Small children like birds that answer them. Our retail customers want a singing bird cage toy for ages three and up: a domed cage with two songbirds on rocks. A clap starts birdsong, a changing coloured light and lively movement of bodies, wings, beaks and tails. A child carries it by a handle on top or hangs it on a rail. Shops want more than one colour scheme from the same tools, and nothing painted all over.

We make toys for retail chains. We have a tool room, moulding presses, welding, printing and hand assembly lines. Our suppliers cover metal pressings, die castings, turned parts, gears, motors, springs, windings, electronics, textiles and packaging.

The toy lives indoors, in dry rooms, and will be dropped.

| Need | Target or limit |
|---|---|
| Volume | 200,000 a year |
| Footprint | within a 120 mm circle |
| Height, handle raised | 225 mm at most |
| Mass with cells | 250 g at most |
| Supply | three AA cells (IEC 60086), 4.5 V; 2.2 W at peak |
| Start | by a clap 2 m away |
| Movement | beak tip travels 10 mm or more, at least 4 times a second |
| Openings into the cage | 12.5 mm wide at most |
| Handle | bears 10 N upward; goes over a 15 mm rail |
| Drop | 850 mm onto a hard floor, nothing comes loose |
| Safety | EN 71-1 and EN 62115; cells behind a cover that needs a tool, with a screw that stays in it |
| Works cost without cells | US$2.80 at most |

## Design

**What the numbers ask**

Three AA cells weigh 69 g, so 181 g is left for everything else. That calls for thin shells throughout, hollow rocks included. At 231 g, a drop of 850 mm brings 0.231 × 9.81 × 0.85 = 1.9 J, of which the cells alone throw 0.58 J at whatever covers them. The handle's 10 N is over four times the toy's weight. At US$2.80 there is no room for a motor and gears for each bird, nor for two sets of bird tools.

**Making a bird move without a gearbox**

One gearmotor could work both birds by rods through their legs. A leg that looks right is 3.6 mm thick, so a 1.5 mm rod with running play leaves about 1 mm of wall. Motor, gears and links also cost money and grind beside the sound sensor.

A coil inside each bird fails on room and weight. The winding is 15.2 mm across, and the body is at most 14.4 mm wide inside. It would add 3.4 g of copper to the moving part, and its wires would flex four times a second.

So the coil stays still under the rock and the bird carries a magnet. Each bird rocks on a fixed leg. An 8 × 3 mm neodymium disc sits in the rump, 15.5 mm behind the hip pin, and the coil repels it. The rump on the rock is one stop and the leg slot in the belly is the other, 20° away. The upper beak's tip is 35 mm from the pin, so it travels 2 × 35 × sin 10° = 12 mm. No wire enters the bird.

**Force at both ends of the bow**

The coil has 700 turns of 0.14 mm wire at a mean diameter of 11 mm. That is 24 m, or 27 Ω, and draws 0.17 A at 4.5 V, or about 0.16 A behind its transistor. The rock is only 1.4 mm thick over it, which leaves 2.4 mm between bobbin and magnet.

I estimate 0.075 N at rest, which gives 0.075 × 15.5 = 1.16 mN m. At the end of the bow about 0.32 mN m is left, against 0.25 asked by weight, followers and friction. The bird's centre of mass lies behind the pin, so it falls back without a spring. An iron core would hold the magnet down with the current off, so there is none.

**Wings, beak and tail from one fixed leg**

The leg runs on inside the body as three horns. As the body bows round them, they lift the two wing levers by 30°, open the lower beak by 15° and raise the tail by 12°. Weight returns each one.

The leg is acetal, because its followers slide on it. It stands in a tapered mortise and is held by one screw. Hip and wing pins are bought steel, 1.5 mm thick.

The body halves have 1 mm walls and are welded by ultrasound at four pegs, so closing them brings no solvent near a pivot. The magnet lies in epoxy in a cup that the two halves close. Its rim shows through a window 5.1 mm wide, which the 8 mm disc can't pass. Both birds use the same moulds in two colours, and one lever serves left and right wings.

**Three cells in a low tub**

Upright cells would put the deck at 9.8 + 50.5 + 1.8 = 62 mm instead of 33, and the toy at 232 mm, over the limit. End to end they need over 150 mm. Side by side they fit a bay of 57 × 46.6 mm.

A centred bay leaves 26 mm in front, too little for the 27 mm speaker, so the bay sits 12 mm back. Speaker and piezo disc lie in front of it over holes in the floor. The board goes on top of the battery box. Its plug needs more height than the flat deck leaves, so it rises into the hollow high rock.

The door is 2.6 mm thick, with two tongues that lap the floor by 3 mm and a screw kept in by a washer. I estimate that the cells bow it about 4 mm in the drop. Over the 53 mm from tongues to screw that is 6 × 2.6 × 4 / 53² = 2% strain, where ABS begins to yield, so the door needs a tougher plastic, such as polycarbonate, which yields near 6%.

**A cage that keeps hands out and birds in**

Four equal mould slides want a number of bars that divides by four. Twenty bars would leave gaps of 13.6 mm, over the limit. With 24 they would be 11 mm, which still lets a child's finger in: the test finger of EN 71-1 for ages three and up is 8.6 mm thick. So there are 36 bars, with gaps of 6.6 mm.

Close bars must also be stiff. Free over the 49 mm below the top hoop, a bar would give about 1 mm to a push of 5 N. A hoop halfway leaves 23 mm free, and the bar gives 0.1 mm.

Two half cages would need simpler tools, but also a joint on every toy and a seam in the load path. At this volume one moulding with four slides is better. The outermost bar of each slide stands 40° off its pull. The bars' outer flanks lie at 41°, so they clear by 1°.

Four barbed tabs snap through the deck. Once the base is screwed on, one of its ribs stands 0.1 mm behind each tab, and the barbs can't be squeezed free.

**Hanging by the hook**

The hook is a springy fork whose two pegs snap into the cap. The cap clips through the cage's crown. At 10 N the side of the curl carries 10 × 14 = 140 N mm on 7.2 mm³, about 20 MPa before the rise from its curvature. The fork sees about the same, since the pull runs some 3 mm off its middle. Pegs, cap clips and any single cage tab stay below 10 MPa. ABS yields near 40 MPa.

**Processes and colours**

All shells are injection-moulded ABS, each in its own colour, so nothing is painted and a new scheme needs no new tool. Base and deck pull straight. The brick courses step inward toward the floor, so they need no slides. The bobbins are PBT-GF30, because their pins are soldered after winding. Cell contacts are stamped from brass and nickel-plated.

Speaker, sensor, colour-changing LED, switch, connector, magnets, pins and screws are bought.

**Wires, assembly and service**

Battery plus runs through the slide switch, which cuts everything. The piezo disc makes its own voltage, and stages on the board raise it to a trigger. Six wires from coils and LED end in one keyed plug, so deck and base are wired and tested apart. Cleats hold the long runs under the deck.

1. Build and weld the birds, then magnetise them.
2. Fix coils, LED and birds to the deck, and snap on the cage, then the cap with its hook.
3. Fit contacts, speaker, sensor, switch and board in the base.
4. Plug in the deck, lower it and drive three screws from below.
5. Insert the cells and close the door.

Those three screws open the toy for repair. A welded bird is replaced whole.

**Check against the brief**

| Target | Verdict |
|---|---|
| 200,000 a year | not shown; moulded and stamped pieces suit it, but cavities, cycle times and assembly hours have to be worked out |
| 120 mm circle | met, 109 mm |
| 225 mm high | met, 203 mm |
| 250 g | met, 231 g |
| Three AA cells, 4.5 V | met, 2 × 15.6 + 14.5 = 45.7 mm in a bay of 46.6 |
| 2.2 W peak | to be tested; coils 1.5, speaker 0.25 and LED 0.07 W, plus driver losses |
| Clap at 2 m | to be tested |
| Beak travel 10 mm | to be tested; 12 mm at full bow, but the magnet's push is an estimate |
| 4 times a second | to be tested; about 200°/s over 40° there and back gives 5 |
| Openings 12.5 mm | met, 6.6 mm at the widest |
| 10 N on the handle | met, about 20 × 1.15 = 23 MPa in the curl with its curvature, against 40 |
| 15 mm rail | met, mouth about 16.5 mm |
| 850 mm drop | to be tested, once the door is of a tougher plastic |
| EN 71-1, EN 62115 | to be tested, with the test finger at the bars too; the door needs a tool and its screw is captive |
| US$2.80 | not costed; parts, moulding and assembly have to be priced before release; served by coils instead of gearmotors, shared bird moulds and a one-piece cage |

Besides the door there are two weak spots, and both stay open. The magnet drive has little to spare: below about 4.5 × 0.25 / 0.32 = 3.5 V the birds no longer finish their bow. That is 1.2 V a cell, well before alkaline cells are spent, so a stronger magnet or a better balanced bird must bring it down. And the birds are slender. A 70 N side pull at the hip would put about 147 MPa in the leg, far beyond acetal. A snapped leg would leave a sharp stump and a loose bird with a strong magnet. The locked cage is the guard that keeps a child from both: its gaps are 2 mm narrower than the test finger. So the drop test has to leave the cage whole, with every bar in place. What the bird's own mass does to the leg in that drop is still to be calculated; a thicker shank or a steel core would strengthen it.

design.py (build123d, millimetres) builds the pieces and their assembly, and ends with product, the parts list, where each made piece names the folder of its shop programs. Its other words: bodies: what moves as one, the first standing still; joins: how the copies of a body hold; joints: a tree, each at 0 in the pose drawn; holds_by: the pair that keeps a setting, or hand, or load; stops: copies that meet at the end of a range; followers: pushed along until they touch; cables: drawn only; order: each copy with the way it comes from, and how far; show: about six seconds of the product at work; set: formed after fitting; yearly: how many are made in a year; spec: the ratings, loads, sizes and flows of such a product; turn: leaves its place by turning; drives: what moves each axis. Part 1 of 2:

FILE: design.py
"""Two rocking birds, each thrown forward by a coil under its rock."""
import functools
import math
from bisect import bisect
from itertools import accumulate

from build123d import *


WALL = 1.8  # base and deck
DRAFT = 1.0
RIB_DRAFT = 0.6
SHUT_DRAFT = 3  # where the mould shuts on itself
LEAD = 0.35  # lead-in of pegs, posts and their holes
PRESS = 0.99  # hole over pin or peg in a press fit: ABS bears a strain of 1 %
SNAP_PLAY = 0.2  # under a barb, so that it catches on every moulding
LEAN = math.tan(math.radians(DRAFT))

# Base. Bearings round the toy count from the front toward the right.
FLOOR_Z = 8
FLOOR_TOP = FLOOR_Z + WALL
RIM_Z = 32.9
COURSES = [(54.5, RIM_Z, 24.5), (53.8, 24.5, 16.4), (53.1, 16.4, FLOOR_Z)]  # radius, top, bottom: a plain band and two brick courses
TUB_R = (51.1, 53.2)  # inside, at floor and rim
BRICKS, JOINT_W, JOINT_DEPTH = 20, 0.9, 0.45
FEET, FOOT_BEARING = 3, 8  # evenly spaced
FOOT_R = 52.4
APRON_W, APRON_Z, TOE_W = 36, 2.6, 6.2
POSTS, POST_R, POST_BEARING, POST_Z = 3, 45, 60, 23.5  # case screws
KEY_BEARING, KEY_W = 150, 1.4  # clocks the deck

# Battery bay for three AA cells to IEC 60086 (14.5 x 50.5 at most)
CELL_D, CELL_L, CELL_PITCH, CELL_Z = 14.3, 50.3, 15.6, 17.2
BAY_Y, BAY_L, BAY_W, BAY_TOP, BAY_WALL = 12, 57, 46.6, 24.6, 1.6
BOX_TOP = BAY_TOP + BAY_WALL
DOOR_T, DOOR_PLAY, EAR_W, EAR_GUSSET, NAIL_GAP = 2.6, 0.2, 8, 3.5, 1  # the door takes the cells' 0.6 J in a drop with 4 mm of bow
DOOR_SCREW = (0, BAY_Y - BAY_W / 2 - 4.5)
TONGUE_X, TONGUE_W, TONGUE_T, TONGUE_ROOT, TONGUE_LAP = 15, 16, 2, 2.6, 3  # root on the door, lap over the floor
WINDOW_DEPTH = BAY_WALL + 0.3
CONTACT_T, CONTACT_W, CONTACT_LOW = 0.4, 11, 12
CONTACT_X = BAY_L / 2 - 0.2  # back of the plates
LIP_T, LIP_GAP, LIP_OVER, CONTACT_PLAY = 0.9, 0.95, 1.2, 0.35
PIP_D, PIP_H = 2, 0.8  # stays 0.5 behind the lips: a cell's plus nub reaches it, the flat end of a reversed cell doesn't
TAG_W, TAG_L, TAG_R, TAG_HOLE_D, TAG_EDGE = 3.4, 4.6, 0.35, 1.2, 1.6  # folded out over the box, it holds the plate
TAG_ROOT = BOX_TOP - CELL_Z - 0.1
SPRING_D, SPRING_WIRE, SPRING_FREE = 4.6, 0.45, 8
SPRING_L = 2 * (CONTACT_X - CONTACT_T) - PIP_H - CELL_L

# Electric parts in the base
SPEAKER_AT, SPEAKER_D, SEAT_Z = (15, -31), 27, 11.3
SENSOR_AT, SENSOR_D = (-17, -30), 20
GRILLE_D, GRILLE_PITCH = 2, 4.5
SWITCH_AT, SWITCH_Z, SWITCH_EARS, SWITCH_TRAVEL, KNOB_W = (40, 10), 14.4, 15, 3, 3
SWITCH_PITCH = 3  # of its pins: the slider joins the middle one to the one on the knob's side
BOARD_L, BOARD_W, BOARD_T, BOARD_Z = 46, 28, 1.0, 27.6
BOARD_CORNER = 1.5
BOARD_HOLES = [(-17, -CELL_PITCH / 2), (13, CELL_PITCH / 2)]
PAD_PITCH = 3.6
BOARD_PADS = {"sensor": (-9, -11.5), "speaker": (15.5, -11.5), "supply": (2, 11.5)}  # middle of each pair
SOCKET_AT, SOCKET_PITCH, SOCKET_SIZE, SOCKET_OFFSET = (-18, 4), 1.5, (3.7, 12, 5.5), -1.3  # JST ZH, six ways, under the high rock; its body lies beside its pads
PLUG_SIZE, PLUG_DEPTH, PLUG_KEY, PLUG_GRIP = (2.3, 9.4, 5), 3.6, (0.5, 0.8), 0.02
SCREW_D, SCREW_L, PILOT_D, CLEAR_D, BOSS_D = 2.3, 8, 1.8, 2.6, 4.8
SHORT_D, SHORT_L, SHORT_PILOT_D, SHORT_CLEAR_D, SHORT_BOSS_D = 2, 5, 1.55, 2.3, 4.4  # board, switch and legs
DOOR_SCREW_D, DOOR_SCREW_L, DOOR_PILOT_D = 2.6, 8, 2.05
KEEPER_D, KEEPER_T = 5, 0.3  # push-on washer that keeps the screw in the door

# Deck and rocks
DECK_Z, DECK_R = 33, 53
DECK_UNDER = DECK_Z - WALL
GATE_FLAT = 0.6  # room for the gate's scar, under the cage's ring
LED_AT, LED_D = (15.6, -18), 3
CLEATS, CLEAT_GAP, CLEAT_H = [(4, 35.5), (2, -22)], 1.5, 3.4  # pairs of lugs that grip the wires under the deck
PERCHES = {"high": (-11.6, -2.8, 55, -45), "low": (20, -2.2, 40, -107)}  # sole of the foot, and heading
PLATEAU = 5  # above the sole
# Each mound: its perch, middle of the top (ahead, left, up from the sole), half sizes at top and foot, start in CRAGS
MOUNDS = [("high", (-18, 0.5, PLATEAU), (11.5, 10.2), (19.5, 18), 0), ("high", (-1, 0, 0), (7, 6), (14.5, 14), 7),
          ("low", (-18, 0, PLATEAU), (11.5, 9.8), (17.5, 16), 13), ("low", (-1.5, 0, 0), (7.5, 6.5), (13, 13), 19),
          ("low", (-13, -22, 4), (4.5, 14), (13, 19), 4)]
CRAGS = [0.2, 0.9, 0.1, -0.8, 0.3, 1, 0.4, -0.5, -0.9, 0.5, 0.7, -0.6, 0.1, 0.9, -0.2, -1, 0, 0.8, 0.3, -0.7, 0.6, 0.2, -0.9, -0.4]
CRAG_DEPTH = 1.6
FLANK = [(0, 1.14), (0.06, 0.98), (0.15, 0.84), (0.28, 0.72), (0.43, 0.6), (0.58, 0.44), (0.73, 0.31), (0.88, 0.19), (1, 0.1)]  # share of the height, and of the spread
SHOULDER = [(1.1, 0.15), (0.4, -0.7), (0, -1.7)]  # depth under the top, and growth of the half sizes
SHOULDER_H = 2.2

# Coil under each plateau
COIL_X = -18
BOBBIN_D, BOBBIN_L, BOBBIN_BORE, BOBBIN_WALL, FLANGE_T, FLANGE_TAPER = 15.8, 7.4, 4.6, 1.1, 1.1, 0.1
WINDING_D = 15.2
COIL_ROOF = 1.4  # the plateau is thin over the coil, which brings it close to the magnet
TERMINAL_D, TERMINAL_L, TERMINAL_Y, TERMINAL_BAR = 1, 7, 2.3, (2.8, 8, 3)  # two pins, moulded into a bar under the bobbin

# Cage
BARS, CAGE_TURN, CAP_TURN = 36, 50, 5  # gaps of 6.6 keep a child's finger out
BAR_LAND, BAR_W = 0.12, (2.2, 2.8)  # wide at the deck and from the top ring up
BAR_OUT, BAR_IN = (41, 0.3), (35, 0.33)  # flank angle, and crest radius over width, of the outer and inner side
CAGE_R, CAGE_TAPER = 50.5, 0.7  # the bars' widest line at the deck
RINGS = [(34.7, 53.4), (55, 53.3), (81, 53.15), (107, 53)]  # height, outer radius; the third keeps the bars from being pried apart
RING_H = 3.4
DOME_R = 29.7
CROWN_R, CROWN_Z, CROWN_T = 22, 138, 2
TABS, TAB_W, TAB_T, TAB_BARB, TAB_L = 4, 8, 1.1, 0.8, 6
LOCK_PLAY, LOCK_W, LOCK_T = 0.1, 5, 1  # a rib of the base behind each tab
SPIGOT_PLAY, SPIGOT_T, SPIGOT_H = 0.15, 1.1, 1.8  # ring on the crown that centres the cap
SPRUE_D = 4  # its stub is cut level with the ring, under the cap

# Cap and hook
CAP_R, CAP_RIM_H, CAP_DOME_R, CAP_H, CAP_MOUTH_R, CAP_WALL = 20, 5.3, 16.2, 14, 9.2, 1.4
CAP_TUBE = 5.5  # depth of the mouth
CLIP_W, CLIP_T, CLIP_BARB, CLIP_R, CLIP_L = 5, 1.2, 0.8, 16.2, 4.6
CLIP_SLOT = 2.6
CLIP_TAPER = 3.5  # of the clip's sides, along which the mould shuts
HOOK_Z = 149  # pivot
HOOK_W, HOOK_T, HOOK_TIP = 4.5, 3.6, 3.8
HOOK_PATH = [(7.5, 0), (7, -72), (2.8, 0), (14, 232), (2.8, 0), (11, -76), (1.6, 0)]  # length, or radius and turn
FORK_R, FORK_D, FORK_H = 7, 2.9, 2.6
FORK_PEG_D, FORK_PEG_X = 2, 10.6
HOOK_SWING = 60

# Bird: x ahead, y left, z up from the sole. Rows lie along a line that rises by BIRD_SLOPE.
BIRD_WALL, BIRD_SLOPE = 1.0, 40
BIRD_ROWS = [(x, low, high, -half, half, 2.3, 0) for x, low, high, half in [
    (-8.4, 15, 26.2, 5.6), (-3, 12, 26.6, 6.3), (0, 9, 26.9, 7), (4, 5.9, 26.6, 7.6), (8, 3.6, 25.8, 8), (12, 2.1, 24.8, 8.2), (16, 1.5, 23.7, 8.2), (20, 1.9, 22.9, 7.9),
    (24, 3.7, 23.6, 7.4), (27, 6.3, 25.4, 6.9), (29, 9.1, 26.5, 6.7), (31.5, 11.9, 27.1, 6.5), (38.8, 13, 27.1, 6.4)]]
BIRD_ENDS = dict(start=(4, "dome"), end=(7.3, "dome"))
FACE_X = 17.8
EYE_AT, EYE_R = (12.5, 4.5, 37.4), 1.9
HIP, BOW = (-1.5, 14), 20  # just ahead of the bird's centre of mass
HIP_PIN_D, HIP_PIN_L, HIP_HUB = 1.5, 10, 2.8
PIN_PLAY, HUB_PLAY, END_PLAY = 0.1, 0.2, 0.2  # on a steel pin, on a moulded post, and beside a hub
MAGNET_X, MAGNET_D, MAGNET_T, POCKET_R = -17, 8, 3, 5.2
MAGNET_PLAY, RUMP_BLOCK = 0.1, (POCKET_R + 0.5, MAGNET_T + 2.2)  # all round the magnet, which the two halves shut in
NOTCH_Y = 3.2  # left of the seam, where the magnet's rim shows
PEGS, PEG_R, PEG_L = [(8.6, 39.6), (-14.6, 19.7), (14.2, 24), (-7.4, 9.3)], 0.7, 2.4  # set the halves to each other and are welded
PEG_PLAY, WELD_BITE, WELD_L, WELD_TRAP = 0.04, 0.3, 1.1, 0.4  # shear joint: the hole's mouth guides the peg, its narrower end melts the tip and traps the melt
BOSS_R, POST_SEAT = 1.7, 1.4
LEG_D, LEG_WEB, NOSE_R = 3.6, 1.8, 0.9
FOOT_ROWS = [(-3, -2.4, 2.4, 0, 2.9, 2.3, 0), (2, -3.2, 3.2, 0, 3, 2.3, 0), (9, -3.2, 3.2, 0, 2.6, 2.3, 0)]
TENON, TENON_X, TENON_TAPER, TENON_PLAY = (6, 4, 5), 1, 2, 0.04  # under the sole, drawn into its mortise by a screw
MORTISE_WALL, FOOT_CORE = 1.2, 1.6  # the screw's pilot hole runs on above the sole and cores the foot
BILL_Z, BILL_L, BILL_RISE, BILL_HALF, BILL_HIGH = 36.8, 6.6, 6, 2.9, (2.9, 2.4)
BEAK_AT, BEAK_PEG, BEAK_T, GAPE = (14.7, 34.9), (13.3, 38.3), 1.4, 15
BEAK_POST_R, BEAK_HUB = 0.6, 1.8
BEAK_ARM = (15.6, -2, 252)  # reach, offset and direction of the face that the leg pushes
TAIL_AT, TAIL_SLOPE, TAIL_L, TAIL_T, TAIL_HALF, TAIL_LIFT = (-17.5, 14.3), 15, 19.6, (1.8, 1.1), (2.5, 4.6), 12  # thick at root and tip
TAIL_POST_R, TAIL_HUB, TAIL_ARM, TAIL_ARM_T = 0.7, 2, 10.9, 1.4
BACK_SLOPE, WING_AXIS, SPREAD = 26, (3.5, 10.4), 30  # the wings' pin, along and across the back from the hip
WING_PIN_D, WING_PIN_L = 1.5, 14
LEVER_T, LEVER_DROP, LEVER_H, LEVER_L, LEVER_HEEL = 7, 4.2, 1.6, 9.5, 2.6
KNUCKLE_R, KNUCKLE_L, KNUCKLE_GAP = 1.7, 5, 0.05
ROOT_WALL, ROOT_PLAY, ROOT_Y = 0.9, 0.04, 6.3  # the wing's root, which reaches into the slot in the shoulder
SHOULDER_SLOT = KNUCKLE_GAP + KNUCKLE_L + END_PLAY  # half its length
CAM_AT, CAM_HALF = 6.3, 4.6  # along the back from the hip, and to each side
BEAK_CAM_HALF, CAM_CROWN = 2, 0.05  # the beak's cam is wider than its arm's side play; both cams are thicker in the middle, for draft
WING_ROWS = [(x, low, high, 0, deep, 2.2, 0) for x, low, high, deep in [
    (-15.5, 17.4, 19.6, 1.1), (-11, 15.7, 21.6, 2), (-6, 14.3, 24.2, 2.8), (0, 13.6, 26.8, 3.3), (6, 14.3, 28.3, 3.5), (14, 14.6, 28.4, 3.5)]]
WING_Y, WING_ROLL, WING_YAW = 8.2, 7, 3


# ---------------------------------------------------------------- helpers
def toward(origin, along, across, angle):
    """The point that lies along and across a line from origin at that angle."""
    c, s = math.cos(math.radians(angle)), math.sin(math.radians(angle))
    return origin[0] + along * c - across * s, origin[1] + along * s + across * c


def bearing(radius, angle):
    return toward((0, 0), radius, 0, angle - 90)


def outline(points, plane=Plane.XY):
    return plane * Face(Wire.make_polygon(points))


def spin(profile, at=(0, 0), mode=Mode.ADD):
    """Revolves a profile of (radius, z) about the upright through at."""
    revolve(Pos(*at) * outline(profile, Plane.XZ), Axis((*at, 0), (0, 0, 1)), mode=mode)


def boss(at, d, z_tip, z_root, mode=Mode.ADD, draft=DRAFT):
    """A drafted upright boss or core pin, d across at its tip."""
    root = d / 2 + abs(z_root - z_tip) * math.tan(math.radians(draft))
    spin([(0, z_tip), (d / 2, z_tip), (root, z_root), (0, z_root)], at, mode)


def block(at, length, width, z_root, z_tip, mode=Mode.ADD, draft=DRAFT):
    """A drafted upright block, length by width at its root."""
    extrude(Pos(*at, z_root) * Face.make_rect(length, width), abs(z_tip - z_root), (0, 0, z_tip - z_root), taper=draft, mode=mode)


def section(x, y0, y1, z0, z1, n, mid, slope, side):
    """The outline across X at x: y0 to y1 wide at height mid, z0 to z1 high."""
    y, half, edges = (y0 + y1) / 2, (y1 - y0) / 2, []
    for high in [z1 - mid] if side else [z1 - mid, z0 - mid]:
        lean = min(slope * abs(high), 0.6 * half)
        turns = [k * math.pi / 400 for k in range(401)]
        rise = [abs(math.sin(t)) ** (2 / n) if 0 < k < 400 else 0 for k, t in enumerate(turns)]
        fine = [Vector(x, y + (half - lean * r) * math.copysign(abs(math.cos(t)) ** (2 / n), math.cos(t)), mid + high * r) for t, r in zip(turns, rise)]
        run = [0, *accumulate((b - a).length for a, b in zip(fine, fine[1:]))]
        spots = [(bisect(run, s := run[-1] * k / 12) - 1, s) for k in range(1, 12)]
        points = [fine[0], *(fine[i] + (fine[i + 1] - fine[i]) * ((s - run[i]) / (run[i + 1] - run[i])) for i, s in spots), fine[-1]]
        ways = [Vector(0, -lean, way * high).normalized() * (run[-1] / 12) for way in (1, -1)]
        edges.append(Edge.make_spline(points, ways, parameters=list(range(13)), scale=False))
    return Wire([edges[0], Edge.make_line((x, y0, mid), (x, y1, mid))] if side else edges)


def domed(row, depth):
    """Rows that close an end over depth."""
    x, y0, y1, z0, z1, n, mid = row
    y = (y0 + y1) / 2
    return [(x + depth * (1 - math.sqrt(1 - f * f)), y + (y0 - y) * f, y + (y1 - y) * f, mid + (z0 - mid) * f, mid + (z1 - mid) * f, n, mid)
            for f in (0.12, 0.2, 0.3, 0.4, 0.5, 0.6, 0.7, 0.8, 0.87, 0.93)]


def even(rows, count=32):
    """Rows at even steps, on curves that pass through the given ones and never overshoot them."""
    steps = [math.hypot(b[0] - a[0], max(abs(v - u) for u, v in zip(a[1:5], b[1:5]))) for a, b in zip(rows, rows[1:])]
    rates = [[(v - u) / h for u, v in zip(a, b)] for a, b, h in zip(rows, rows[1:], steps)]
    slopes = [rates[0], *([2 * p * q / (p + q) if p * q > 0 else 0 for p, q in zip(a, b)] for a, b in zip(rates, rates[1:])), rates[-1]]
    out = []
    for i in range(count):
        s, k = i * sum(steps) / (count - 1), 0
        while k < len(steps) - 1 and s > steps[k]:
            s, k = s - steps[k], k + 1
        t, h = s / steps[k], steps[k]
        out.append([(1 + 2 * t) * (1 - t) ** 2 * a + t * (1 - t) ** 2 * h * p + t * t * (3 - 2 * t) * b + t * t * (t - 1) * h * q
                    for a, b, p, q in zip(rows[k], rows[k + 1], slopes[k], slopes[k + 1])])
    return out


def body(rows, wall=0.0, start=None, end=None, side=1, draft=1.5, at=Plane.XY):
    """A smooth solid along X through rows (x, y0, y1, z0, z1, n, mid); with side, only what lies above mid; with wall, the room inside."""
    if wall:
        slope = lambda k, i: (rows[min(k + 1, len(rows) - 1)][i] - rows[max(k - 1, 0)][i]) / (rows[min(k + 1, len(rows) - 1)][0] - rows[max(k - 1, 0)][0])
        rows = [(r[0], *(r[i] + wall * math.hypot(1, slope(k, i)) * (1 if i % 2 else -1) for i in range(1, 5)), *r[5:]) for k, r in enumerate(rows)]
    for way, how in ((1, start), (-1, end)):
        first, rest = (rows[0], rows[1:]) if way > 0 else (rows[-1], rows[-2::-1])
        first = (first[0] + way * wall, *first[1:])
        rows = ((domed(first, way * (how[0] - wall)) if how else [first]) + rest)[::way]
    rows = [(*r[:6], r[6] - 0.2 * bool(wall)) for r in even(rows)]
    near = [(rows[max(k - 1, 0)], rows[min(k + 1, len(rows) - 1)]) for k in range(len(rows))]
    steep = [min(math.hypot(1, max(abs(b[1] - a[1]), abs(b[2] - a[2])) / (b[0] - a[0])), 4) for a, b in near]
    return Solid.make_loft([at * section(*r, math.tan(math.radians(draft)) * s, side) for r, s in zip(rows, steep)])


def perch(name):
    x, y, z, heading = PERCHES[name]
    return Location((x, y, z), (0, 0, heading))


def on_perch(name, x, y=0):
    return toward(PERCHES[name], x, y, PERCHES[name][3])


POST_SPOTS = [bearing(POST_R, POST_BEARING + k * 360 / POSTS) for k in range(POSTS)]
BOARD_SPOTS = [(x, BAY_Y + y) for x, y in BOARD_HOLES]
SWITCH_SPOTS = [(SWITCH_AT[0], SWITCH_AT[1] + way * SWITCH_EARS / 2) for way in (-1, 1)]
GRILLE = [(0, 0)] + [toward((0, 0), ring * GRILLE_PITCH, 0, k * 60 / ring) for ring in (1, 2) for k in range(6 * ring)]


# ---------------------------------------------------------------- base
def make_foot():
    """An arched apron that continues the lowest brick course, with a toe; it stands at the front."""
    with BuildPart() as foot:
        with BuildSketch(Plane.XZ):
            with BuildLine():
                Polyline((-APRON_W / 2, FLOOR_Z), (APRON_W / 2, FLOOR_Z))
                Polyline((TOE_W / 2, APRON_Z), (TOE_W / 2 - 0.2, 0), (0.2 - TOE_W / 2, 0), (-TOE_W / 2, APRON_Z))
                RadiusArc((APRON_W / 2, FLOOR_Z), (TOE_W / 2, APRON_Z), APRON_W)
                RadiusArc((-TOE_W / 2, APRON_Z), (-APRON_W / 2, FLOOR_Z), APRON_W)
            make_face()
        extrude(amount=FOOT_R + 1)
        spin([(FOOT_R, FLOOR_Z), (FOOT_R - FLOOR_Z * LEAN, 0), (FOOT_R - WALL, 0), (FOOT_R - WALL - FLOOR_Z * LEAN, FLOOR_Z)], mode=Mode.INTERSECT)
    return foot.part


def bay_plan():
    """Outline of the battery bay: at each end, lips that take the edges of a bridge and an end contact."""
    x, lip = BAY_L / 2, BAY_L / 2 - LIP_GAP - LIP_T
    half = []
    for low, high in ((-CELL_PITCH, -CELL_PITCH), (0, CELL_PITCH)):
        a, b = low - CONTACT_W / 2 - CONTACT_PLAY, high + CONTACT_W / 2 + CONTACT_PLAY
        half += [(lip, a + LIP_OVER), (x - LIP_GAP, a + LIP_OVER), (x - LIP_GAP, a), (x, a), (x, b), (x - LIP_GAP, b), (x - LIP_GAP, b - LIP_OVER), (lip, b - LIP_OVER)]
    half = [(lip, -BAY_W / 2), *half, (lip, BAY_W / 2)]
    return [(way * px, BAY_Y + way * py) for way in (1, -1) for px, py in half]


def door_plan(play, nail=0.0):
    """The door, or its recess, which leaves room for a fingernail at the ear."""
    with BuildSketch() as plan:
        with Locations((0, BAY_Y)):
            Rectangle(BAY_L - 2 * play, BAY_W - 2 * play)
        with Locations((DOOR_SCREW[0], DOOR_SCREW[1] + (EAR_W - nail) / 2)):
            SlotCenterToCenter(EAR_W + nail, EAR_W - 2 * play, rotation=90)
        x, y = EAR_W / 2 - play, BAY_Y - BAY_W / 2 + play
        Polygon((-x, y - EAR_GUSSET), (x, y - EAR_GUSSET), (x + EAR_GUSSET, y), (-x - EAR_GUSSET, y), align=None)
    return plan.sketch


def tongue_windows():
    """Openings in the rear wall of the bay, through which the door's tongues reach over the floor."""
    mouth = Face.make_rect(TONGUE_W + 1.1, WINDOW_DEPTH + 1.3)
    return [Solid.extrude_taper(Pos(way * TONGUE_X, BAY_Y + BAY_W / 2 + (WINDOW_DEPTH - 1.3) / 2, FLOOR_Z) * mouth, (0, 0, WALL + TONGUE_T + 0.8), 3) for way in (-1, 1)]


def make_lock_rib():
    """Stands behind a tab of the cage once the base is screwed on, so that the barb can't leave the deck."""
    face, top, ledge, wall = CAGE_R - LOCK_PLAY, DECK_UNDER - 0.4, DECK_Z - TAB_L - 0.4, TUB_R[1]
    side = [(face - LOCK_W - 0.3, FLOOR_TOP), (wall - 1, FLOOR_TOP), (wall, ledge), (face + 0.05, ledge), (face, top - 1), (face - 0.7, top), (face - LOCK_W, top)]
    with BuildPart() as rib:
        extrude(outline(side, Plane.XZ), LOCK_T, both=True)
        block((face, 0), 4 * LOCK_W, LOCK_T + 0.45, FLOOR_TOP, top, Mode.INTERSECT, RIB_DRAFT)
    return rib.part


def make_base():
    box_l, box_w = BAY_L + 2 * BAY_WALL, BAY_W + 2 * BAY_WALL
    tub_wall = Solid.make_cone(TUB_R[0] + 1, TUB_R[1] + 0.5, RIM_Z - FLOOR_TOP, Plane.XY.offset(FLOOR_TOP))
    with BuildPart() as base:
        # tub: each course steps in, so the bricks leave the mould without slides
        steps = [p for r, top, low in COURSES for p in ((r, top), (r - (top - low) * LEAN, low + JOINT_W), (r - 0.5, low))]
        spin([(0, FLOOR_TOP), (TUB_R[0] - 1, FLOOR_TOP), (TUB_R[0], FLOOR_TOP + 1), (TUB_R[1] - 0.04, DECK_UNDER - 0.5), (TUB_R[1], RIM_Z), *steps, (0, FLOOR_Z)])
        for k, (r, top, low) in enumerate(COURSES[1:]):
            floor = [(r - JOINT_DEPTH, top), (r + 1, top), (r + 1, low), (r - JOINT_DEPTH - (top - low) * LEAN, low)]
            joint = Solid.extrude(outline(floor, Plane.XZ.offset(-JOINT_W / 2)), (0, -JOINT_W, 0))
            with PolarLocations(0, BRICKS, FOOT_BEARING - 90 + (1 - k) * 180 / BRICKS):
                add(joint, mode=Mode.SUBTRACT)
        with PolarLocations(0, FEET, FOOT_BEARING):
            add(make_foot())
        with PolarLocations(0, 1, KEY_BEARING - 90):
            add(Solid.extrude_taper(Pos(TUB_R[0] + 1.3, 0, FLOOR_TOP) * Face.make_rect(4, KEY_W + 0.5), (0, 0, RIM_Z - FLOOR_TOP), RIB_DRAFT) & tub_wall)
        with PolarLocations(0, TABS, CAGE_TURN):
            add(make_lock_rib())
        # battery box
        block((0, BAY_Y), box_l, box_w, FLOOR_TOP, BOX_TOP, draft=RIB_DRAFT)
        boss((DOOR_SCREW[0], DOOR_SCREW[1] - NAIL_GAP), EAR_W + 2 * BAY_WALL, FLOOR_TOP + BAY_WALL, FLOOR_TOP)
        block((DOOR_SCREW[0], DOOR_SCREW[1] + 2.5), EAR_W + 2 * EAR_GUSSET + 2 * BAY_WALL, 6, FLOOR_TOP, FLOOR_TOP + BAY_WALL)
        boss(DOOR_SCREW, BOSS_D + 0.6, FLOOR_Z + DOOR_SCREW_L + 2.2, FLOOR_TOP)
        block((DOOR_SCREW[0], DOOR_SCREW[1] + 2), BOSS_D - 0.2, 4, FLOOR_TOP, FLOOR_Z + DOOR_SCREW_L + 2.2)
        extrude(Pos(0, 0, FLOOR_Z) * door_plan(0, NAIL_GAP), WALL, (0, 0, 1), mode=Mode.SUBTRACT)
        extrude(outline(bay_plan(), Plane.XY.offset(FLOOR_TOP)), BAY_TOP - FLOOR_TOP, (0, 0, 1), taper=RIB_DRAFT, mode=Mode.SUBTRACT)
        boss(DOOR_SCREW, DOOR_PILOT_D, FLOOR_Z + DOOR_SCREW_L + 0.8, FLOOR_TOP, Mode.SUBTRACT, RIB_DRAFT)
        for way in (-1, 1):
            block((0, BAY_Y + way * CELL_PITCH / 2), 18, 1.5, BAY_TOP, CELL_Z + 1.8, draft=RIB_DRAFT)
            for row in (-1, 0.5):
                block((way * (CONTACT_X - 0.5), BAY_Y + way * row * CELL_PITCH), 1.06, TAG_W + 0.6, BAY_TOP, BOX_TOP, Mode.SUBTRACT, RIB_DRAFT)
        add(tongue_windows(), mode=Mode.SUBTRACT)
        # bosses of board, switch and case screws
        for at in BOARD_SPOTS:
            boss(at, SHORT_BOSS_D, BOARD_Z, BOX_TOP)
            boss(at, SHORT_BOSS_D - 0.4, BOARD_Z - 5.6, BAY_TOP)
            boss(at, SHORT_PILOT_D, BOARD_Z - 4.7, BOARD_Z, Mode.SUBTRACT, RIB_DRAFT)
        for at in SWITCH_SPOTS:
            boss(at, SHORT_BOSS_D, SWITCH_Z, FLOOR_TOP)
            boss(at, SHORT_PILOT_D, SWITCH_Z - 5.3, SWITCH_Z, Mode.SUBTRACT, RIB_DRAFT)
        block(SWITCH_AT, KNOB_W + 0.8, KNOB_W + SWITCH_TRAVEL + 0.8, FLOOR_Z, FLOOR_TOP, Mode.SUBTRACT)
        for at in POST_SPOTS:
            boss(at, 7.8, POST_Z, FLOOR_TOP)
            boss(at, 5.2, POST_Z - 1.5, FLOOR_Z, Mode.SUBTRACT)
            boss(at, CLEAR_D + 0.1, POST_Z, POST_Z - 1.5, Mode.SUBTRACT)
        # ring seats and sound holes of speaker and sensor
        for at, d, top in ((SPEAKER_AT, SPEAKER_D, SEAT_Z + 2.5), (SENSOR_AT, SENSOR_D, SEAT_Z + 1.2)):
            r = d / 2 + 0.15
            spin([(r - 1.3, FLOOR_TOP), (r - 1.2, SEAT_Z), (r, SEAT_Z), (r + 0.05, top), (r + 1.1, top), (r + 1.2, FLOOR_TOP)], at)
        with Locations(Pos(*SPEAKER_AT, FLOOR_Z + WALL / 2)), Locations(*GRILLE):
            Cone(GRILLE_D / 2, GRILLE_D / 2 - WALL * LEAN, WALL, mode=Mode.SUBTRACT)
        with Locations(Pos(*SENSOR_AT, FLOOR_Z + WALL / 2)), Locations(*GRILLE[:7]):
            Cone(GRILLE_D / 2, GRILLE_D / 2 - WALL * LEAN, WALL, mode=Mode.SUBTRACT)
    return base.part


def make_battery_door():
    edge, low = BAY_Y + BAY_W / 2, FLOOR_TOP - DOOR_T
    length = TONGUE_ROOT + WINDOW_DEPTH + TONGUE_LAP
    with BuildPart() as door:
        extrude(Pos(0, 0, FLOOR_TOP) * door_plan(DOOR_PLAY), DOOR_T, (0, 0, -1), taper=2 * DRAFT)
        # the rear edge is bevelled to swing in
        extrude(outline([(edge - DOOR_PLAY + 0.1, FLOOR_TOP - 0.3), (edge - 1.2, low), (edge + 1, low)], Plane.YZ), BAY_L, both=True, mode=Mode.SUBTRACT)
        for way in (-1, 1):
            block((way * TONGUE_X, edge - TONGUE_ROOT + length / 2), TONGUE_W, length, FLOOR_TOP, FLOOR_TOP + TONGUE_T, draft=5)
            block((0, BAY_Y + way * CELL_PITCH / 2), BAY_L - 9, 1.4, FLOOR_TOP, FLOOR_TOP + 4)  # ribs between the cells
        boss(DOOR_SCREW, DOOR_SCREW_D + 0.3, FLOOR_TOP, low, Mode.SUBTRACT)
        boss(DOOR_SCREW, KEEPER_D + 0.3, FLOOR_TOP - KEEPER_T - 0.15, FLOOR_TOP, Mode.SUBTRACT)
    return door.part


TAG_FLAT_TOP = TAG_ROOT + math.pi / 2 * (TAG_R + CONTACT_T / 2) + TAG_L


def contact_plan(span, top=TAG_FLAT_TOP):
    """A contact plate over cells that lie span apart, with its tag up to top. y is up from the cell's axis."""
    half, low, high = (span + CONTACT_W) / 2, CONTACT_LOW - CELL_Z, BAY_TOP - CELL_Z
    side = [(half - 0.5, low), (half, low + 0.5), (half, high - 0.5), (half - 0.5, high), (TAG_W / 2, high), (TAG_W / 2, top)]
    return side + [(-x, y) for x, y in side[::-1]]


def pip_spots(span):
    return sorted({(-span / 2, 0), (span / 2, 0)})


def contact(span, folded=True):
    """A plate with a pip for each cell, which meets its plus nub or centres its spring. An end plate's tag has a hole for the wire."""
    with BuildPart() as plate:
        extrude(outline(contact_plan(span, TAG_ROOT if folded else TAG_FLAT_TOP)), CONTACT_T, (0, 0, 1))
        for at in pip_spots(span):
            for z, mode in ((CONTACT_T, Mode.ADD), (0, Mode.SUBTRACT)):
                spin([(0, z), (PIP_D / 2 + PIP_H, z), (PIP_D / 2, z + PIP_H), (0, z + PIP_H)], at, mode)
        hole = Location((0, TAG_FLAT_TOP - TAG_EDGE, 0))
        if folded:
            revolve(Plane.XZ.offset(-TAG_ROOT) * Pos(0, CONTACT_T / 2) * Face.make_rect(TAG_W, CONTACT_T), Axis((0, TAG_ROOT, -TAG_R), (-1, 0, 0)), 90)
            with Locations((0, TAG_ROOT + TAG_R + CONTACT_T / 2, -TAG_R - TAG_L / 2)):
                Box(TAG_W, CONTACT_T, TAG_L)
            hole = Location((0, TAG_ROOT + TAG_R, TAG_EDGE - TAG_R - TAG_L), (90, 0, 0))
        if not span:
            with Locations(hole):
                Cylinder(TAG_HOLE_D / 2, 3 * CONTACT_T, mode=Mode.SUBTRACT)
    return plate.part


def make_bridge_contact():
    return contact(CELL_PITCH)


def make_end_contact():
    return contact(0)


def make_cell_spring():
    """The room that its coils take at the fitted length"""
    with BuildPart() as spring:
        spin([(SPRING_D / 2 - SPRING_WIRE, 0), (SPRING_D / 2, 0), (SPRING_D / 2, SPRING_L), (SPRING_D / 2 - SPRING_WIRE, SPRING_L)])
    return spring.part


def make_board():
    with BuildPart() as board:
        with BuildSketch():
            RectangleRounded(BOARD_L, BOARD_W, BOARD_CORNER)
            with Locations(*BOARD_HOLES):
                Circle(SHORT_CLEAR_D / 2, mode=Mode.SUBTRACT)
        extrude(amount=BOARD_T)
    return board.part


# ---------------------------------------------------------------- deck
@functools.cache
def mound(index, wall=0.0):
    """One fluted mound of the rock, or with wall the hollow under it."""
    name, (x, y, up), top, foot, first = MOUNDS[index]
    z0, z1 = (DECK_UNDER if wall else DECK_Z) - 0.5, PERCHES[name][2] + up - wall
    shoulder = 1 - wall / 4  # the hollow's corner is tighter
    levels = [(z0 + h * (z1 - SHOULDER_H * shoulder - z0), h, spread, 0) for h, spread in FLANK] + [(z1 - depth * shoulder, 1, 0, grow * shoulder) for depth, grow in SHOULDER]
    rings = []
    for z, h, spread, grow in levels:
        points = []
        for k in range(len(CRAGS)):
            crag = CRAGS[(k + first) % len(CRAGS)] * (1 - h / 2) + CRAGS[(k + first + 5) % len(CRAGS)] * math.sin(2 * math.pi * h) * (z1 - z0) / 45
            out = grow + CRAG_DEPTH * crag * (0.3 + 0.7 * min(spread, 1)) - wall * (0.9 + 0.3 * min(1, 4 * spread))
            a, b = (t + (f - t) * spread + out for t, f in zip(top, foot))
            turn = 2 * math.pi * k / len(CRAGS)
            points.append((*on_perch(name, x + a * math.cos(turn), y + b * math.sin(turn)), z))
        rings.append(Wire([Edge.make_spline(points, periodic=True, parameters=list(range(len(CRAGS) + 1)))]))
    return Solid.make_loft(rings)


def make_deck():
    with BuildPart() as deck:
        boss((0, 0), 2 * DECK_R - 0.1, DECK_Z, DECK_UNDER)
        for k in range(len(MOUNDS)):
            add(mound(k))
        for k in range(len(MOUNDS)):
            add(mound(k, WALL), mode=Mode.SUBTRACT)
        # mortise for each leg and post for each coil
        for name, (_, _, sole, _) in PERCHES.items():
            floor, coil = sole - TENON[2], on_perch(name, COIL_X)
            with Locations(perch(name) * Pos(TENON_X, 0)):
                add(Solid.extrude_taper(Pos(0, 0, 0.3 - WALL) * Face.make_rect(*(v + 2 * MORTISE_WALL for v in TENON[:2])), (0, 0, WALL - 0.3 - TENON[2] - MORTISE_WALL), TENON_TAPER))
                add(Solid.extrude_taper(Pos(0, 0, 0.1) * Face.make_rect(*(v + TENON_PLAY for v in TENON[:2])), (0, 0, -0.1 - TENON[2]), TENON_TAPER), mode=Mode.SUBTRACT)
            boss(on_perch(name, TENON_X), SHORT_CLEAR_D, floor, floor - MORTISE_WALL, Mode.SUBTRACT)
            under = sole + PLATEAU - COIL_ROOF
            boss(coil, BOBBIN_D + 0.3, under, under - WALL, Mode.SUBTRACT, 10)
            r, tip = BOBBIN_BORE / 2 - 0.04, under - BOBBIN_L + 1.5
            spin([(0.95, under), (r, under), (r - 0.06, tip + LEAD), (r - 0.06 - LEAD, tip), (1.01, tip)], coil)
        # cleats for the wires
        for x, y in CLEATS:
            for way in (-1, 1):
                block((x, y + way * (CLEAT_GAP + 1.1) / 2), 3, 1.1, DECK_UNDER, DECK_UNDER - CLEAT_H, draft=RIB_DRAFT)
        # screw posts, slots for the cage and key notch
        for at in POST_SPOTS:
            boss(at, BOSS_D, POST_Z, DECK_UNDER)
            boss(at, PILOT_D - 0.08, DECK_UNDER, POST_Z, Mode.SUBTRACT, RIB_DRAFT)
        inner, outer = CAGE_R - TAB_BARB - 0.1, CAGE_R + TAB_T + 0.05
        slot = Solid.revolve(outline([(inner, DECK_UNDER), (outer, DECK_UNDER), (outer + 0.02, DECK_Z), (inner - 0.05, DECK_Z)], Plane.XZ), TAB_ARC + 0.6, Axis.Z)
        with PolarLocations(0, TABS, CAGE_TURN - TAB_ARC / 2 - 0.3):
            add(slot, mode=Mode.SUBTRACT)
        with PolarLocations(DECK_R, 1, KEY_BEARING - 90), Locations((0, 0, DECK_Z)):
            Box(5.4, KEY_W + 0.5, 3 * WALL, mode=Mode.SUBTRACT)
        extrude(outline([(GATE_FLAT - DECK_R, DECK_UNDER), (GATE_FLAT + 0.05 - DECK_R, DECK_Z), (-DECK_R - 1, DECK_Z), (-DECK_R - 1, DECK_UNDER)], Plane.XZ), 12, both=True, mode=Mode.SUBTRACT)
        # lamp socket
        boss(LED_AT, LED_D + 2.4, DECK_UNDER - 0.8, DECK_UNDER)
        boss(LED_AT, LED_D + 0.05, DECK_Z, DECK_UNDER - 0.8, Mode.SUBTRACT, RIB_DRAFT)
    return deck.part


def make_bobbin():
    """Its bore is blind, so it goes on its post one way up. The winding starts through the deep slot, over the plus pin, and ends through the short one."""
    bore, barrel, rim, t, root = BOBBIN_BORE / 2, BOBBIN_BORE / 2 + BOBBIN_WALL, BOBBIN_D / 2, FLANGE_T, FLANGE_T + FLANGE_TAPER
    thick, wide, high = TERMINAL_BAR
    with BuildPart() as bobbin:
        spin([(0, 0), (rim, 0), (rim, t), (barrel, root), (barrel, BOBBIN_L - root), (rim, BOBBIN_L - t), (rim, BOBBIN_L),
              (bore + LEAD, BOBBIN_L), (bore + 0.02, BOBBIN_L - LEAD), (bore - 0.04, 1.1), (0, 1.1)])
        extrude(Plane.YZ * Pos(0, BOBBIN_L / 2) * Face.make_rect(2 * BOBBIN_D, BOBBIN_L), BOBBIN_D, both=True, taper=RIB_DRAFT, mode=Mode.INTERSECT)
        extrude(Plane.YZ * Pos(0, (0.5 - high) / 2) * Face.make_rect(wide, high + 0.5), thick / 2, both=True, taper=DRAFT)
        for way, reach in ((-1, barrel + 0.1), (1, 5)):
            extrude(Plane.YZ.offset(reach) * Pos(way * TERMINAL_Y, 0.5) * Face.make_rect(1, 2), rim, (1, 0, 0), taper=-DRAFT, mode=Mode.SUBTRACT)
            with Locations((0, way * TERMINAL_Y, -high / 2)):
                Cylinder(TERMINAL_D / 2, 2 * thick, rotation=(0, 90, 0), mode=Mode.SUBTRACT)
    return bobbin.part


# ---------------------------------------------------------------- cage, cap, hook
TAB_ARC = math.degrees(TAB_W / CAGE_R)


def cage_r(z):
    """Radius of the bars' widest line, on which the mould parts."""
    return CAGE_R - (z - DECK_Z) * math.tan(math.radians(CAGE_TAPER))


DOME_FOOT = (cage_r(RINGS[-1][0]), RINGS[-1][0])
DOME_CENTRE = toward(DOME_FOOT, -DOME_R, 0, CAGE_TAPER)


def ring_inside(z):
    """Lower and upper edge of a ring's inner face, which leans more than the bars."""
    low, top = z - RING_H / 2, z + RING_H / 2
    return (cage_r(low), low), (cage_r(top) - RING_H * LEAN, top)


def bar_section(width, z):
    """A rounded rhombus, so that four slides clear it."""
    with BuildSketch() as sketch:
        out, inward = (width / 2 / math.tan(math.radians(flank)) for flank, _ in (BAR_OUT, BAR_IN))
        Polygon((out, 0), (0, width / 2), (-BAR_LAND, width / 2), (-BAR_LAND - inward, 0), (-BAR_LAND, -width / 2), (0, -width / 2), align=None)
        fillet(sketch.vertices().sort_by(Axis.X)[-1], BAR_OUT[1] * width)
        fillet(sketch.vertices().sort_by(Axis.X)[0], BAR_IN[1] * width)
    return Pos(cage_r(z), 0, z) * Rot(0, -CAGE_TAPER, 0) * sketch.face()


def make_bar():
    foot, top = bar_section(BAR_W[0], DECK_Z + 0.5), bar_section(BAR_W[1], DOME_FOOT[1])
    with BuildPart() as bar:
        loft([foot, top], ruled=True)
        revolve(top, Axis((DOME_CENTRE[0], 0, DOME_CENTRE[1]), (0, -1, 0)), 90 - CAGE_TAPER)
    return bar.part


def make_cage():
    with BuildPart() as cage:
        for z, r in RINGS:
            under, over = (r - 0.7, z - RING_H / 2 + 0.2 * (z > RINGS[0][0])), (r - 0.7, z + RING_H / 2 - 0.3)
            with BuildSketch(Plane.XZ):
                with BuildLine():
                    Polyline(under, *ring_inside(z), over)
                    ThreePointArc(over, (r, z), under)
                make_face()
            revolve(axis=Axis.Z)
        boss((0, 0), 2 * CROWN_R, CROWN_Z, CROWN_Z - CROWN_T, draft=5)
        with PolarLocations(0, BARS):  # nine to a slide, the middle one on its pull
            add(make_bar())
        # tabs that snap under the deck
        tip, catch, back = DECK_Z - TAB_L, DECK_UNDER - SNAP_PLAY, CAGE_R + TAB_T
        tab = outline([(CAGE_R, DECK_Z), (back, DECK_Z), (back, catch), (back + TAB_BARB, catch), (back + TAB_BARB, catch - 0.6), (back - 0.1, tip), (cage_r(tip), tip)], Plane.XZ)
        sides = Solid.extrude(outline([(CAGE_R - 1, -TAB_W / 2), (CAGE_R + 3, 0.2 - TAB_W / 2), (CAGE_R + 3, TAB_W / 2 - 0.2), (CAGE_R - 1, TAB_W / 2)]), (0, 0, DECK_Z + 1))
        with PolarLocations(0, TABS):
            add(Solid.revolve(tab, 360, Axis.Z) & sides)
        # spigot, and slots for the clips of the cap
        r, top = CAP_R - CAP_WALL - SPIGOT_PLAY, CROWN_Z + SPIGOT_H
        spin([(r - SPIGOT_T, CROWN_Z), (r, CROWN_Z), (r - 0.05, top - LEAD), (r - LEAD, top), (r - SPIGOT_T + 0.05, top)])
        boss((0, 0), SPRUE_D, top, CROWN_Z, draft=2)
        slot = Solid.extrude_taper(Pos(0, CLIP_R + 0.05 - CLIP_SLOT / 2, CROWN_Z - CROWN_T) * Face.make_rect(CLIP_W + 0.6, CLIP_SLOT), (0, 0, CROWN_T), -DRAFT)
        with PolarLocations(0, 2, CAP_TURN - CAGE_TURN):
            add(slot, mode=Mode.SUBTRACT)
    return cage.part


def clip_width(z):
    return CLIP_W + 2 * (z + CROWN_T + SNAP_PLAY) * math.tan(math.radians(CLIP_TAPER))


def cap_clip():
    """One snap clip, on the side of +y."""
    catch, back = -CROWN_T - SNAP_PLAY, CLIP_R - CLIP_T
    side = [(back - 0.1, CAP_RIM_H + 0.5), (CLIP_R - 0.6, CAP_RIM_H + 0.5), (CLIP_R - 0.1, CAP_RIM_H - 0.5), (CLIP_R, catch), (CLIP_R + CLIP_BARB, catch),
            (CLIP_R + CLIP_BARB, catch - 0.5), (CLIP_R - 0.2, -CLIP_L), (back + 0.05, -CLIP_L)]
    with BuildPart() as clip:
        extrude(outline(side, Plane.YZ), CLIP_W, both=True)
        block((0, CLIP_R), clip_width(CAP_RIM_H + 1), 8, CAP_RIM_H + 1, -CLIP_L - 1, Mode.INTERSECT, CLIP_TAPER)
    return clip.part


def cap_window():
    """The mould reaches the barb through the ledge above it."""
    ends = [(clip_width(z) / 2 + 0.03, CLIP_R - back, CLIP_R + out, z) for back, out, z in ((0.12, CLIP_BARB + 0.6, CAP_RIM_H + 0.2), (0.02, CLIP_BARB + 0.15, -CROWN_T - SNAP_PLAY))]
    return Solid.make_loft([Wire.make_polygon([(-x, y0, z), (x, y0, z), (x, y1, z), (-x, y1, z)]) for x, y0, y1, z in ends], ruled=True)

def make_cap():
    lip, tube = CAP_MOUTH_R + 1, CAP_H - CAP_TUBE
    with BuildPart() as cap:
        with BuildSketch(Plane.XZ):
            with BuildLine():
                Polyline((CAP_R - 0.1, 2.7), (CAP_R, 0), (CAP_R - CAP_WALL, 0), (CAP_R - CAP_WALL - 0.1, 2.5), (CAP_R - CAP_WALL - 1.2, CAP_RIM_H - CAP_WALL), (CAP_DOME_R - 1.2, CAP_RIM_H - CAP_WALL))
                RadiusArc((CAP_DOME_R - 1.2, CAP_RIM_H - CAP_WALL), (lip + 1.2, CAP_H - 3.3), -14)
                Polyline((lip + 1.2, CAP_H - 3.3), (lip + 0.2, CAP_H - 3.3), (lip + 0.1, tube), (CAP_MOUTH_R - 0.1, tube), (CAP_MOUTH_R, CAP_H), (lip, CAP_H))
                RadiusArc((lip, CAP_H), (CAP_DOME_R, CAP_RIM_H), 15)
                Line((CAP_DOME_R, CAP_RIM_H), (CAP_R - 2.7, CAP_RIM_H))
                RadiusArc((CAP_R - 2.7, CAP_RIM_H), (CAP_R - 0.1, 2.7), 2.7)
            make_face()
        revolve(axis=Axis.Z)
        with PolarLocations(0, 2):
            add(cap_window(), mode=Mode.SUBTRACT)
            add(cap_clip())
        # holes for the pegs of the hook
        with Locations((0, 0, HOOK_Z - CROWN_Z)):
            Cylinder(FORK_PEG_D / 2 + 0.1, 2 * CAP_R, rotation=(0, 90, 0), mode=Mode.SUBTRACT)
    return cap.part


def make_hook():
    """Lies flat on XY, its pivot along X: a curl on a springy fork whose pegs snap into the cap."""
    with BuildLine() as path:
        at, way = Vector(0, FORK_H + FORK_R - 0.2), Vector(0, 1)
        for size, turn in HOOK_PATH:
            edge = JernArc(at, way, size, turn) if turn else Line(at, at + way * size)
            at, way = edge @ 1, edge % 1
    *curl, bend, tip = path.wire().order_edges()

    def oval(edge, t, width):
        """The hook's section at that place."""
        return Plane(edge @ t, x_dir=Vector(0, 0, 1).cross(edge % t), z_dir=edge % t) * Face(Wire([Edge.make_ellipse(width / 2, width / 2 * HOOK_T / HOOK_W)]))

    def round_end(edge, t, width):
        half = oval(edge, t, width).split(Plane(edge @ t, z_dir=Vector(0, 0, 1).cross(edge % t)))
        return Solid.revolve(half, 180, Axis(edge @ t, (0, 0, 1 - 2 * t)))

    with BuildPart() as hook:
        with BuildLine():
            Line((FORK_R, -1.6), (FORK_R, FORK_H))
            ThreePointArc((FORK_R, FORK_H), (0, FORK_H + FORK_R), (-FORK_R, FORK_H))
            Line((-FORK_R, FORK_H), (-FORK_R, -1.6))
        with BuildSketch(Plane((FORK_R, -1.6, 0), x_dir=(0, 0, 1), z_dir=(0, 1, 0))):
            Circle(FORK_D / 2)
        sweep()
        sweep(oval(curl[0], 0, HOOK_W), Wire(curl))
        loft([oval(bend, k / 6, HOOK_W + (HOOK_TIP - HOOK_W) * k / 6) for k in range(7)])
        extrude(oval(tip, 0, HOOK_TIP), tip.length)
        add([round_end(curl[0], 0, HOOK_W), round_end(tip, 1, HOOK_TIP)])
        peg = [(FORK_R, 0), (FORK_R, 1.3), (CAP_MOUTH_R - 0.35, 1.3), (CAP_MOUTH_R - 0.35, FORK_PEG_D / 2), (FORK_PEG_X - 0.3, FORK_PEG_D / 2), (FORK_PEG_X, FORK_PEG_D / 2 - 0.3), (FORK_PEG_X, 0)]
        for way in (-1, 1):
            revolve(outline([(way * x, r) for x, r in peg]), Axis.X)
    return hook.part


# ---------------------------------------------------------------- birds
SIDE = Plane.XZ  # a bird's middle plane; its normal points to the bird's right
BIRD_PLANE = SIDE.rotated((0, -BIRD_SLOPE, 0))
WING_PIVOT = toward(HIP, *WING_AXIS, BACK_SLOPE)
BACK = Plane((WING_PIVOT[0], 0, WING_PIVOT[1]), x_dir=(0, -1, 0), z_dir=(-math.cos(math.radians(BACK_SLOPE)), 0, -math.sin(math.radians(BACK_SLOPE))))  # across the wings' pin: x right, y up
WING_PLANE = Plane(Pos(0, -WING_Y, 20) * Rot(-WING_ROLL, 0, -WING_YAW) * Pos(0, 0, -20) * SIDE.location)
BIRD_POSTS = [(BEAK_AT, BEAK_POST_R, BEAK_HUB), (BEAK_PEG, BEAK_POST_R, BEAK_HUB), (TAIL_AT, TAIL_POST_R, TAIL_HUB)]  # place, radius, and half the hub that it carries


def across(at, r, y_tip, y_root, draft=DRAFT):
    """A drafted boss, pin or hole across the bird, r at its tip; y counts to the right."""
    root = r + abs(y_root - y_tip) * math.tan(math.radians(draft))
    return Solid.make_cone(r, root, abs(y_root - y_tip), Plane((at[0], -y_tip, at[1]), x_dir=(0, 0, 1), z_dir=(0, y_tip - y_root, 0)))


def turn_across(at, profile):
    """Revolves a profile of (radius, y) about the line across the bird through at."""
    return Pos(at[0], 0, at[1]) * Solid.revolve(outline([(r, -y) for r, y in profile]), 360, Axis.Y)


def post(at, r, y_root, y_tip, draft=RIB_DRAFT):
    """A post or peg across the bird, r at the seam, with a lead-in."""
    way, lean = math.copysign(1, y_tip - y_root), math.tan(math.radians(draft))
    root, tip = (r - way * y * lean for y in (y_root, y_tip))
    return turn_across(at, [(0, y_root), (root, y_root), (tip, y_tip - way * LEAD), (tip - 0.7 * LEAD, y_tip), (0, y_tip)])


def seat(at, r, y_mouth, y_floor):
    """A blind hole across the bird, with a lead-in."""
    way = math.copysign(1, y_floor - y_mouth)
    return turn_across(at, [(0, y_mouth), (r + 0.7 * LEAD, y_mouth), (r, y_mouth + way * LEAD), (r, y_floor), (0, y_floor)])


def hub(at, r, half, wall=0.9):
    """Adds a hub across the bird, with a bore of radius r that has a lead-in at each end."""
    for way in (-1, 1):
        add(across(at, r + wall, way * half, 0))
    add([seat(at, r, way * half, 0) for way in (-1, 1)], mode=Mode.SUBTRACT)


def slab(points, y_root, y_tip, draft=DRAFT):
    """A drafted rib or slot across the bird, with that outline at its root."""
    face = outline(points, SIDE.offset(y_root))
    way = Vector(0, y_root - y_tip, 0)
    return Solid.extrude_taper(face if face.normal_at().dot(way) > 0 else outline(points[::-1], SIDE.offset(y_root)), way, draft)


def strip(origin, along, across_, angle):
    """A slanted rectangle, from and to along and across its line."""
    return [toward(origin, s, n, angle) for s, n in ((along[0], across_[0]), (along[1], across_[0]), (along[1], across_[1]), (along[0], across_[1]))]


@functools.cache
def bird_form(wall=0.0):
    """The right half of the bird, or the room inside it; the face is flat under the bill."""
    face = Solid.make_box(5, 20, 20, Plane((FACE_X - wall, -10, BILL_Z - 10)))
    return body(BIRD_ROWS, wall, at=BIRD_PLANE, **BIRD_ENDS).cut(face)


def bird_slots():
    """Openings in the seam for leg, bill and tail."""
    back, ahead = HIP[0] + LEG_D / 2 + 0.25, HIP[0] - LEG_D / 2 - 0.06
    leg = [(HIP[0] - back, 5.8), toward(HIP, -ahead, -8.2, BOW), toward(HIP, -ahead, -4, BOW), (HIP[0] - back, 10)]
    bill = [(FACE_X - 2, BILL_Z - 4.3), (FACE_X + 1, BILL_Z - 4.3), (FACE_X + 1, BILL_Z + 2.3), (FACE_X - 2, BILL_Z + 2.3)]
    half = TAIL_T[0] / 2
    tail = [toward(TAIL_AT, s, n, TAIL_SLOPE) for s, n in ((-5, -half - 0.3), (-1.7, -half - 0.3), (-1.7, half + 0.7), (-5, half + 1.45))]
    return [slab(slot, -0.5, half, SHUT_DRAFT) for slot, half in ((leg, LEG_D / 2 + 0.25), (bill, BEAK_T / 2 + 0.2), (tail, TAIL_HALF[0] + 0.4))]


def magnet_cup():
    """Room for one half of the magnet, open at the seam."""
    with BuildPart() as cup:
        with Locations((MAGNET_X, 0, PLATEAU + BIRD_WALL + MAGNET_T / 2)):
            Cylinder(MAGNET_D / 2 + MAGNET_PLAY, 2 * MAGNET_T)
        add(slab(strip((MAGNET_X, PLATEAU + BIRD_WALL), (-7, 7), (-MAGNET_PLAY, MAGNET_T + MAGNET_PLAY), 0), 0, 7, RIB_DRAFT), mode=Mode.INTERSECT)
    return cup.part


def rump_notch():
    """Notch in the left half in which the magnet's rim shows, through a window narrower than the magnet."""
    return slab(strip((MAGNET_X, PLATEAU), (-7, MAGNET_D / 2 + 0.5), (-1, BIRD_WALL + MAGNET_T + MAGNET_PLAY), 0), -NOTCH_Y, -9, -DRAFT)


def pin_block(way, top=KNUCKLE_R):
    """Outline of the block that carries the front (1) or rear (-1) end of the wings' pin."""
    return strip(WING_PIVOT, sorted((way * SHOULDER_SLOT, way * (WING_PIN_L / 2 + 1))), (-KNUCKLE_R, top), BACK_SLOPE)


def pocket_form():
    """The flat-bottomed pocket in the rump, on which the bird rests."""
    with BuildPart() as pocket:
        spin([(0, PLATEAU - 1), (POCKET_R, PLATEAU - 1), (POCKET_R, PLATEAU + 4.6), (POCKET_R - 1.8, PLATEAU + 6.2), (0, PLATEAU + 6.2)], (MAGNET_X, 0))
        add(slab(strip((MAGNET_X, PLATEAU), (-7, 7), (0, 8), 0), 0, 7, RIB_DRAFT), mode=Mode.INTERSECT)
    return pocket.part


@functools.cache
def body_half():
    """What the two halves share, as the right one."""
    with BuildPart() as room:  # the hollow, less all that stands in it
        add(bird_form(BIRD_WALL))
        add(across(HIP, 1.9, HIP_HUB + END_PLAY, 9), mode=Mode.SUBTRACT)
        for at, _, half in BIRD_POSTS:
            add(across(at, BOSS_R, half + END_PLAY, 9), mode=Mode.SUBTRACT)
        add(slab([toward(BEAK_AT, 0, 1.2, 110), toward(BEAK_AT, 0, -1.2, 110), toward(BEAK_PEG, 0, -1.2, 110), toward(BEAK_PEG, 0, 1.2, 110)], BEAK_HUB + END_PLAY, 9, -DRAFT), mode=Mode.SUBTRACT)
        for at in PEGS:
            add(across(at, BOSS_R, 0, 9), mode=Mode.SUBTRACT)
        for way in (-1, 1):
            add(slab(pin_block(way, 5), WING_PIN_D / 2 + 0.05, 9, -RIB_DRAFT), mode=Mode.SUBTRACT)
        add(slab(strip((MAGNET_X, PLATEAU), (-7, RUMP_BLOCK[0]), (-1, RUMP_BLOCK[1]), 0), 0, 9, -RIB_DRAFT), mode=Mode.SUBTRACT)
    with BuildPart() as half:
        add(bird_form())
        add(pocket_form())
        with Locations((EYE_AT[0], -EYE_AT[1], EYE_AT[2])):
            Sphere(EYE_R)
        add(room.part, mode=Mode.SUBTRACT)
        add(bird_slots(), mode=Mode.SUBTRACT)
        add(magnet_cup(), mode=Mode.SUBTRACT)
        # the long slot in the shoulder, in which the wing's root swings
        add(slab(strip(WING_PIVOT, (0.1 - SHOULDER_SLOT, SHOULDER_SLOT - 0.1), (-LEVER_DROP - ROOT_WALL - 0.4, 0.9), BACK_SLOPE), 2, 10, -0.1), mode=Mode.SUBTRACT)
    return half.part


def make_body_right():
    """Carries all that lies in the bird: the magnet is glued in, both pins are pressed in, and beaks and tail stand on its posts."""
    grip = WING_PIN_D * PRESS / 2
    with BuildPart() as half:
        add(body_half())
        for way in (-1, 1):
            add(slab(pin_block(way), WING_PIN_D / 2 + 0.05, -WING_PIN_D / 2, RIB_DRAFT))
        with BuildSketch(BACK):  # notch for the wings' pin, with a lead-in
            Circle(grip)
            Polygon((0, grip), (LEAD - WING_PIN_D / 2, grip), (-WING_PIN_D / 2, grip + 0.2), (-WING_PIN_D / 2, -grip - 0.2), (LEAD - WING_PIN_D / 2, -grip), (0, -grip), align=None)
        extrude(amount=WING_PIN_L / 2 + 0.1, both=True, mode=Mode.SUBTRACT)
        add(seat(HIP, HIP_PIN_D * PRESS / 2, HIP_HUB + END_PLAY, HIP_PIN_L / 2), mode=Mode.SUBTRACT)
        for at, r, y in BIRD_POSTS:
            add(post(at, r, y + END_PLAY, -y - END_PLAY - POST_SEAT))
        for at in PEGS:
            add(seat(at, PEG_R + PEG_PLAY / 2, 0, PEG_L - WELD_L), mode=Mode.SUBTRACT)
            add(across(at, PEG_R - WELD_BITE / 2, PEG_L + WELD_TRAP, 0, RIB_DRAFT), mode=Mode.SUBTRACT)  # drawn as moulded: what it shares with the peg melts
    return half.part


def make_body_left():
    """The lid: its cup goes over the magnet, its pegs find the right half, then its holes find the hip pin and the posts."""
    with BuildPart() as half:
        add(mirror(body_half(), SIDE, mode=Mode.PRIVATE))
        add(rump_notch(), mode=Mode.SUBTRACT)
        add(seat(HIP, HIP_PIN_D / 2 + 0.04, -HIP_HUB - END_PLAY, -HIP_PIN_L / 2 - 0.3), mode=Mode.SUBTRACT)
        for at, r, y in BIRD_POSTS:
            add(seat(at, r + 0.03, -y - END_PLAY, -y - END_PLAY - POST_SEAT - 0.15), mode=Mode.SUBTRACT)
        for at in PEGS:
            add(post(at, PEG_R, 0, PEG_L))
    return half.part


def wing_form(wall=0.0):
    rows = WING_ROWS[1:] if wall else WING_ROWS
    return body(rows, wall, end=(7, "dome"), draft=14, at=WING_PLANE)


def wing_root(grow, y_from, y_to, draft):
    """The end of the wing lever, larger all round by grow."""
    return slab(strip(WING_PIVOT, (-LEVER_T / 2 - grow, LEVER_T / 2 + grow), (-LEVER_DROP - grow, LEVER_H - LEVER_DROP + grow), BACK_SLOPE), y_from, y_to, draft)


@functools.cache
def make_wing_right():
    """A shell with a deep socket for its lever. The socket opens inside the bird, and its flared mouth traps spare cement."""
    with BuildPart() as room:
        add(wing_form(BIRD_WALL))
        add(wing_root(ROOT_PLAY + ROOT_WALL, ROOT_Y, 13, -RIB_DRAFT), mode=Mode.SUBTRACT)
    with BuildPart() as wing:
        add(wing_form())
        add(room.part, mode=Mode.SUBTRACT)
        add(wing_root(ROOT_PLAY + ROOT_WALL, ROOT_Y, WING_Y + 0.7, -RIB_DRAFT))
        add([wing_root(ROOT_PLAY + 0.03, ROOT_Y, LEVER_L, RIB_DRAFT), wing_root(LEAD, ROOT_Y, ROOT_Y + 0.6, 28)], mode=Mode.SUBTRACT)
    return wing.part
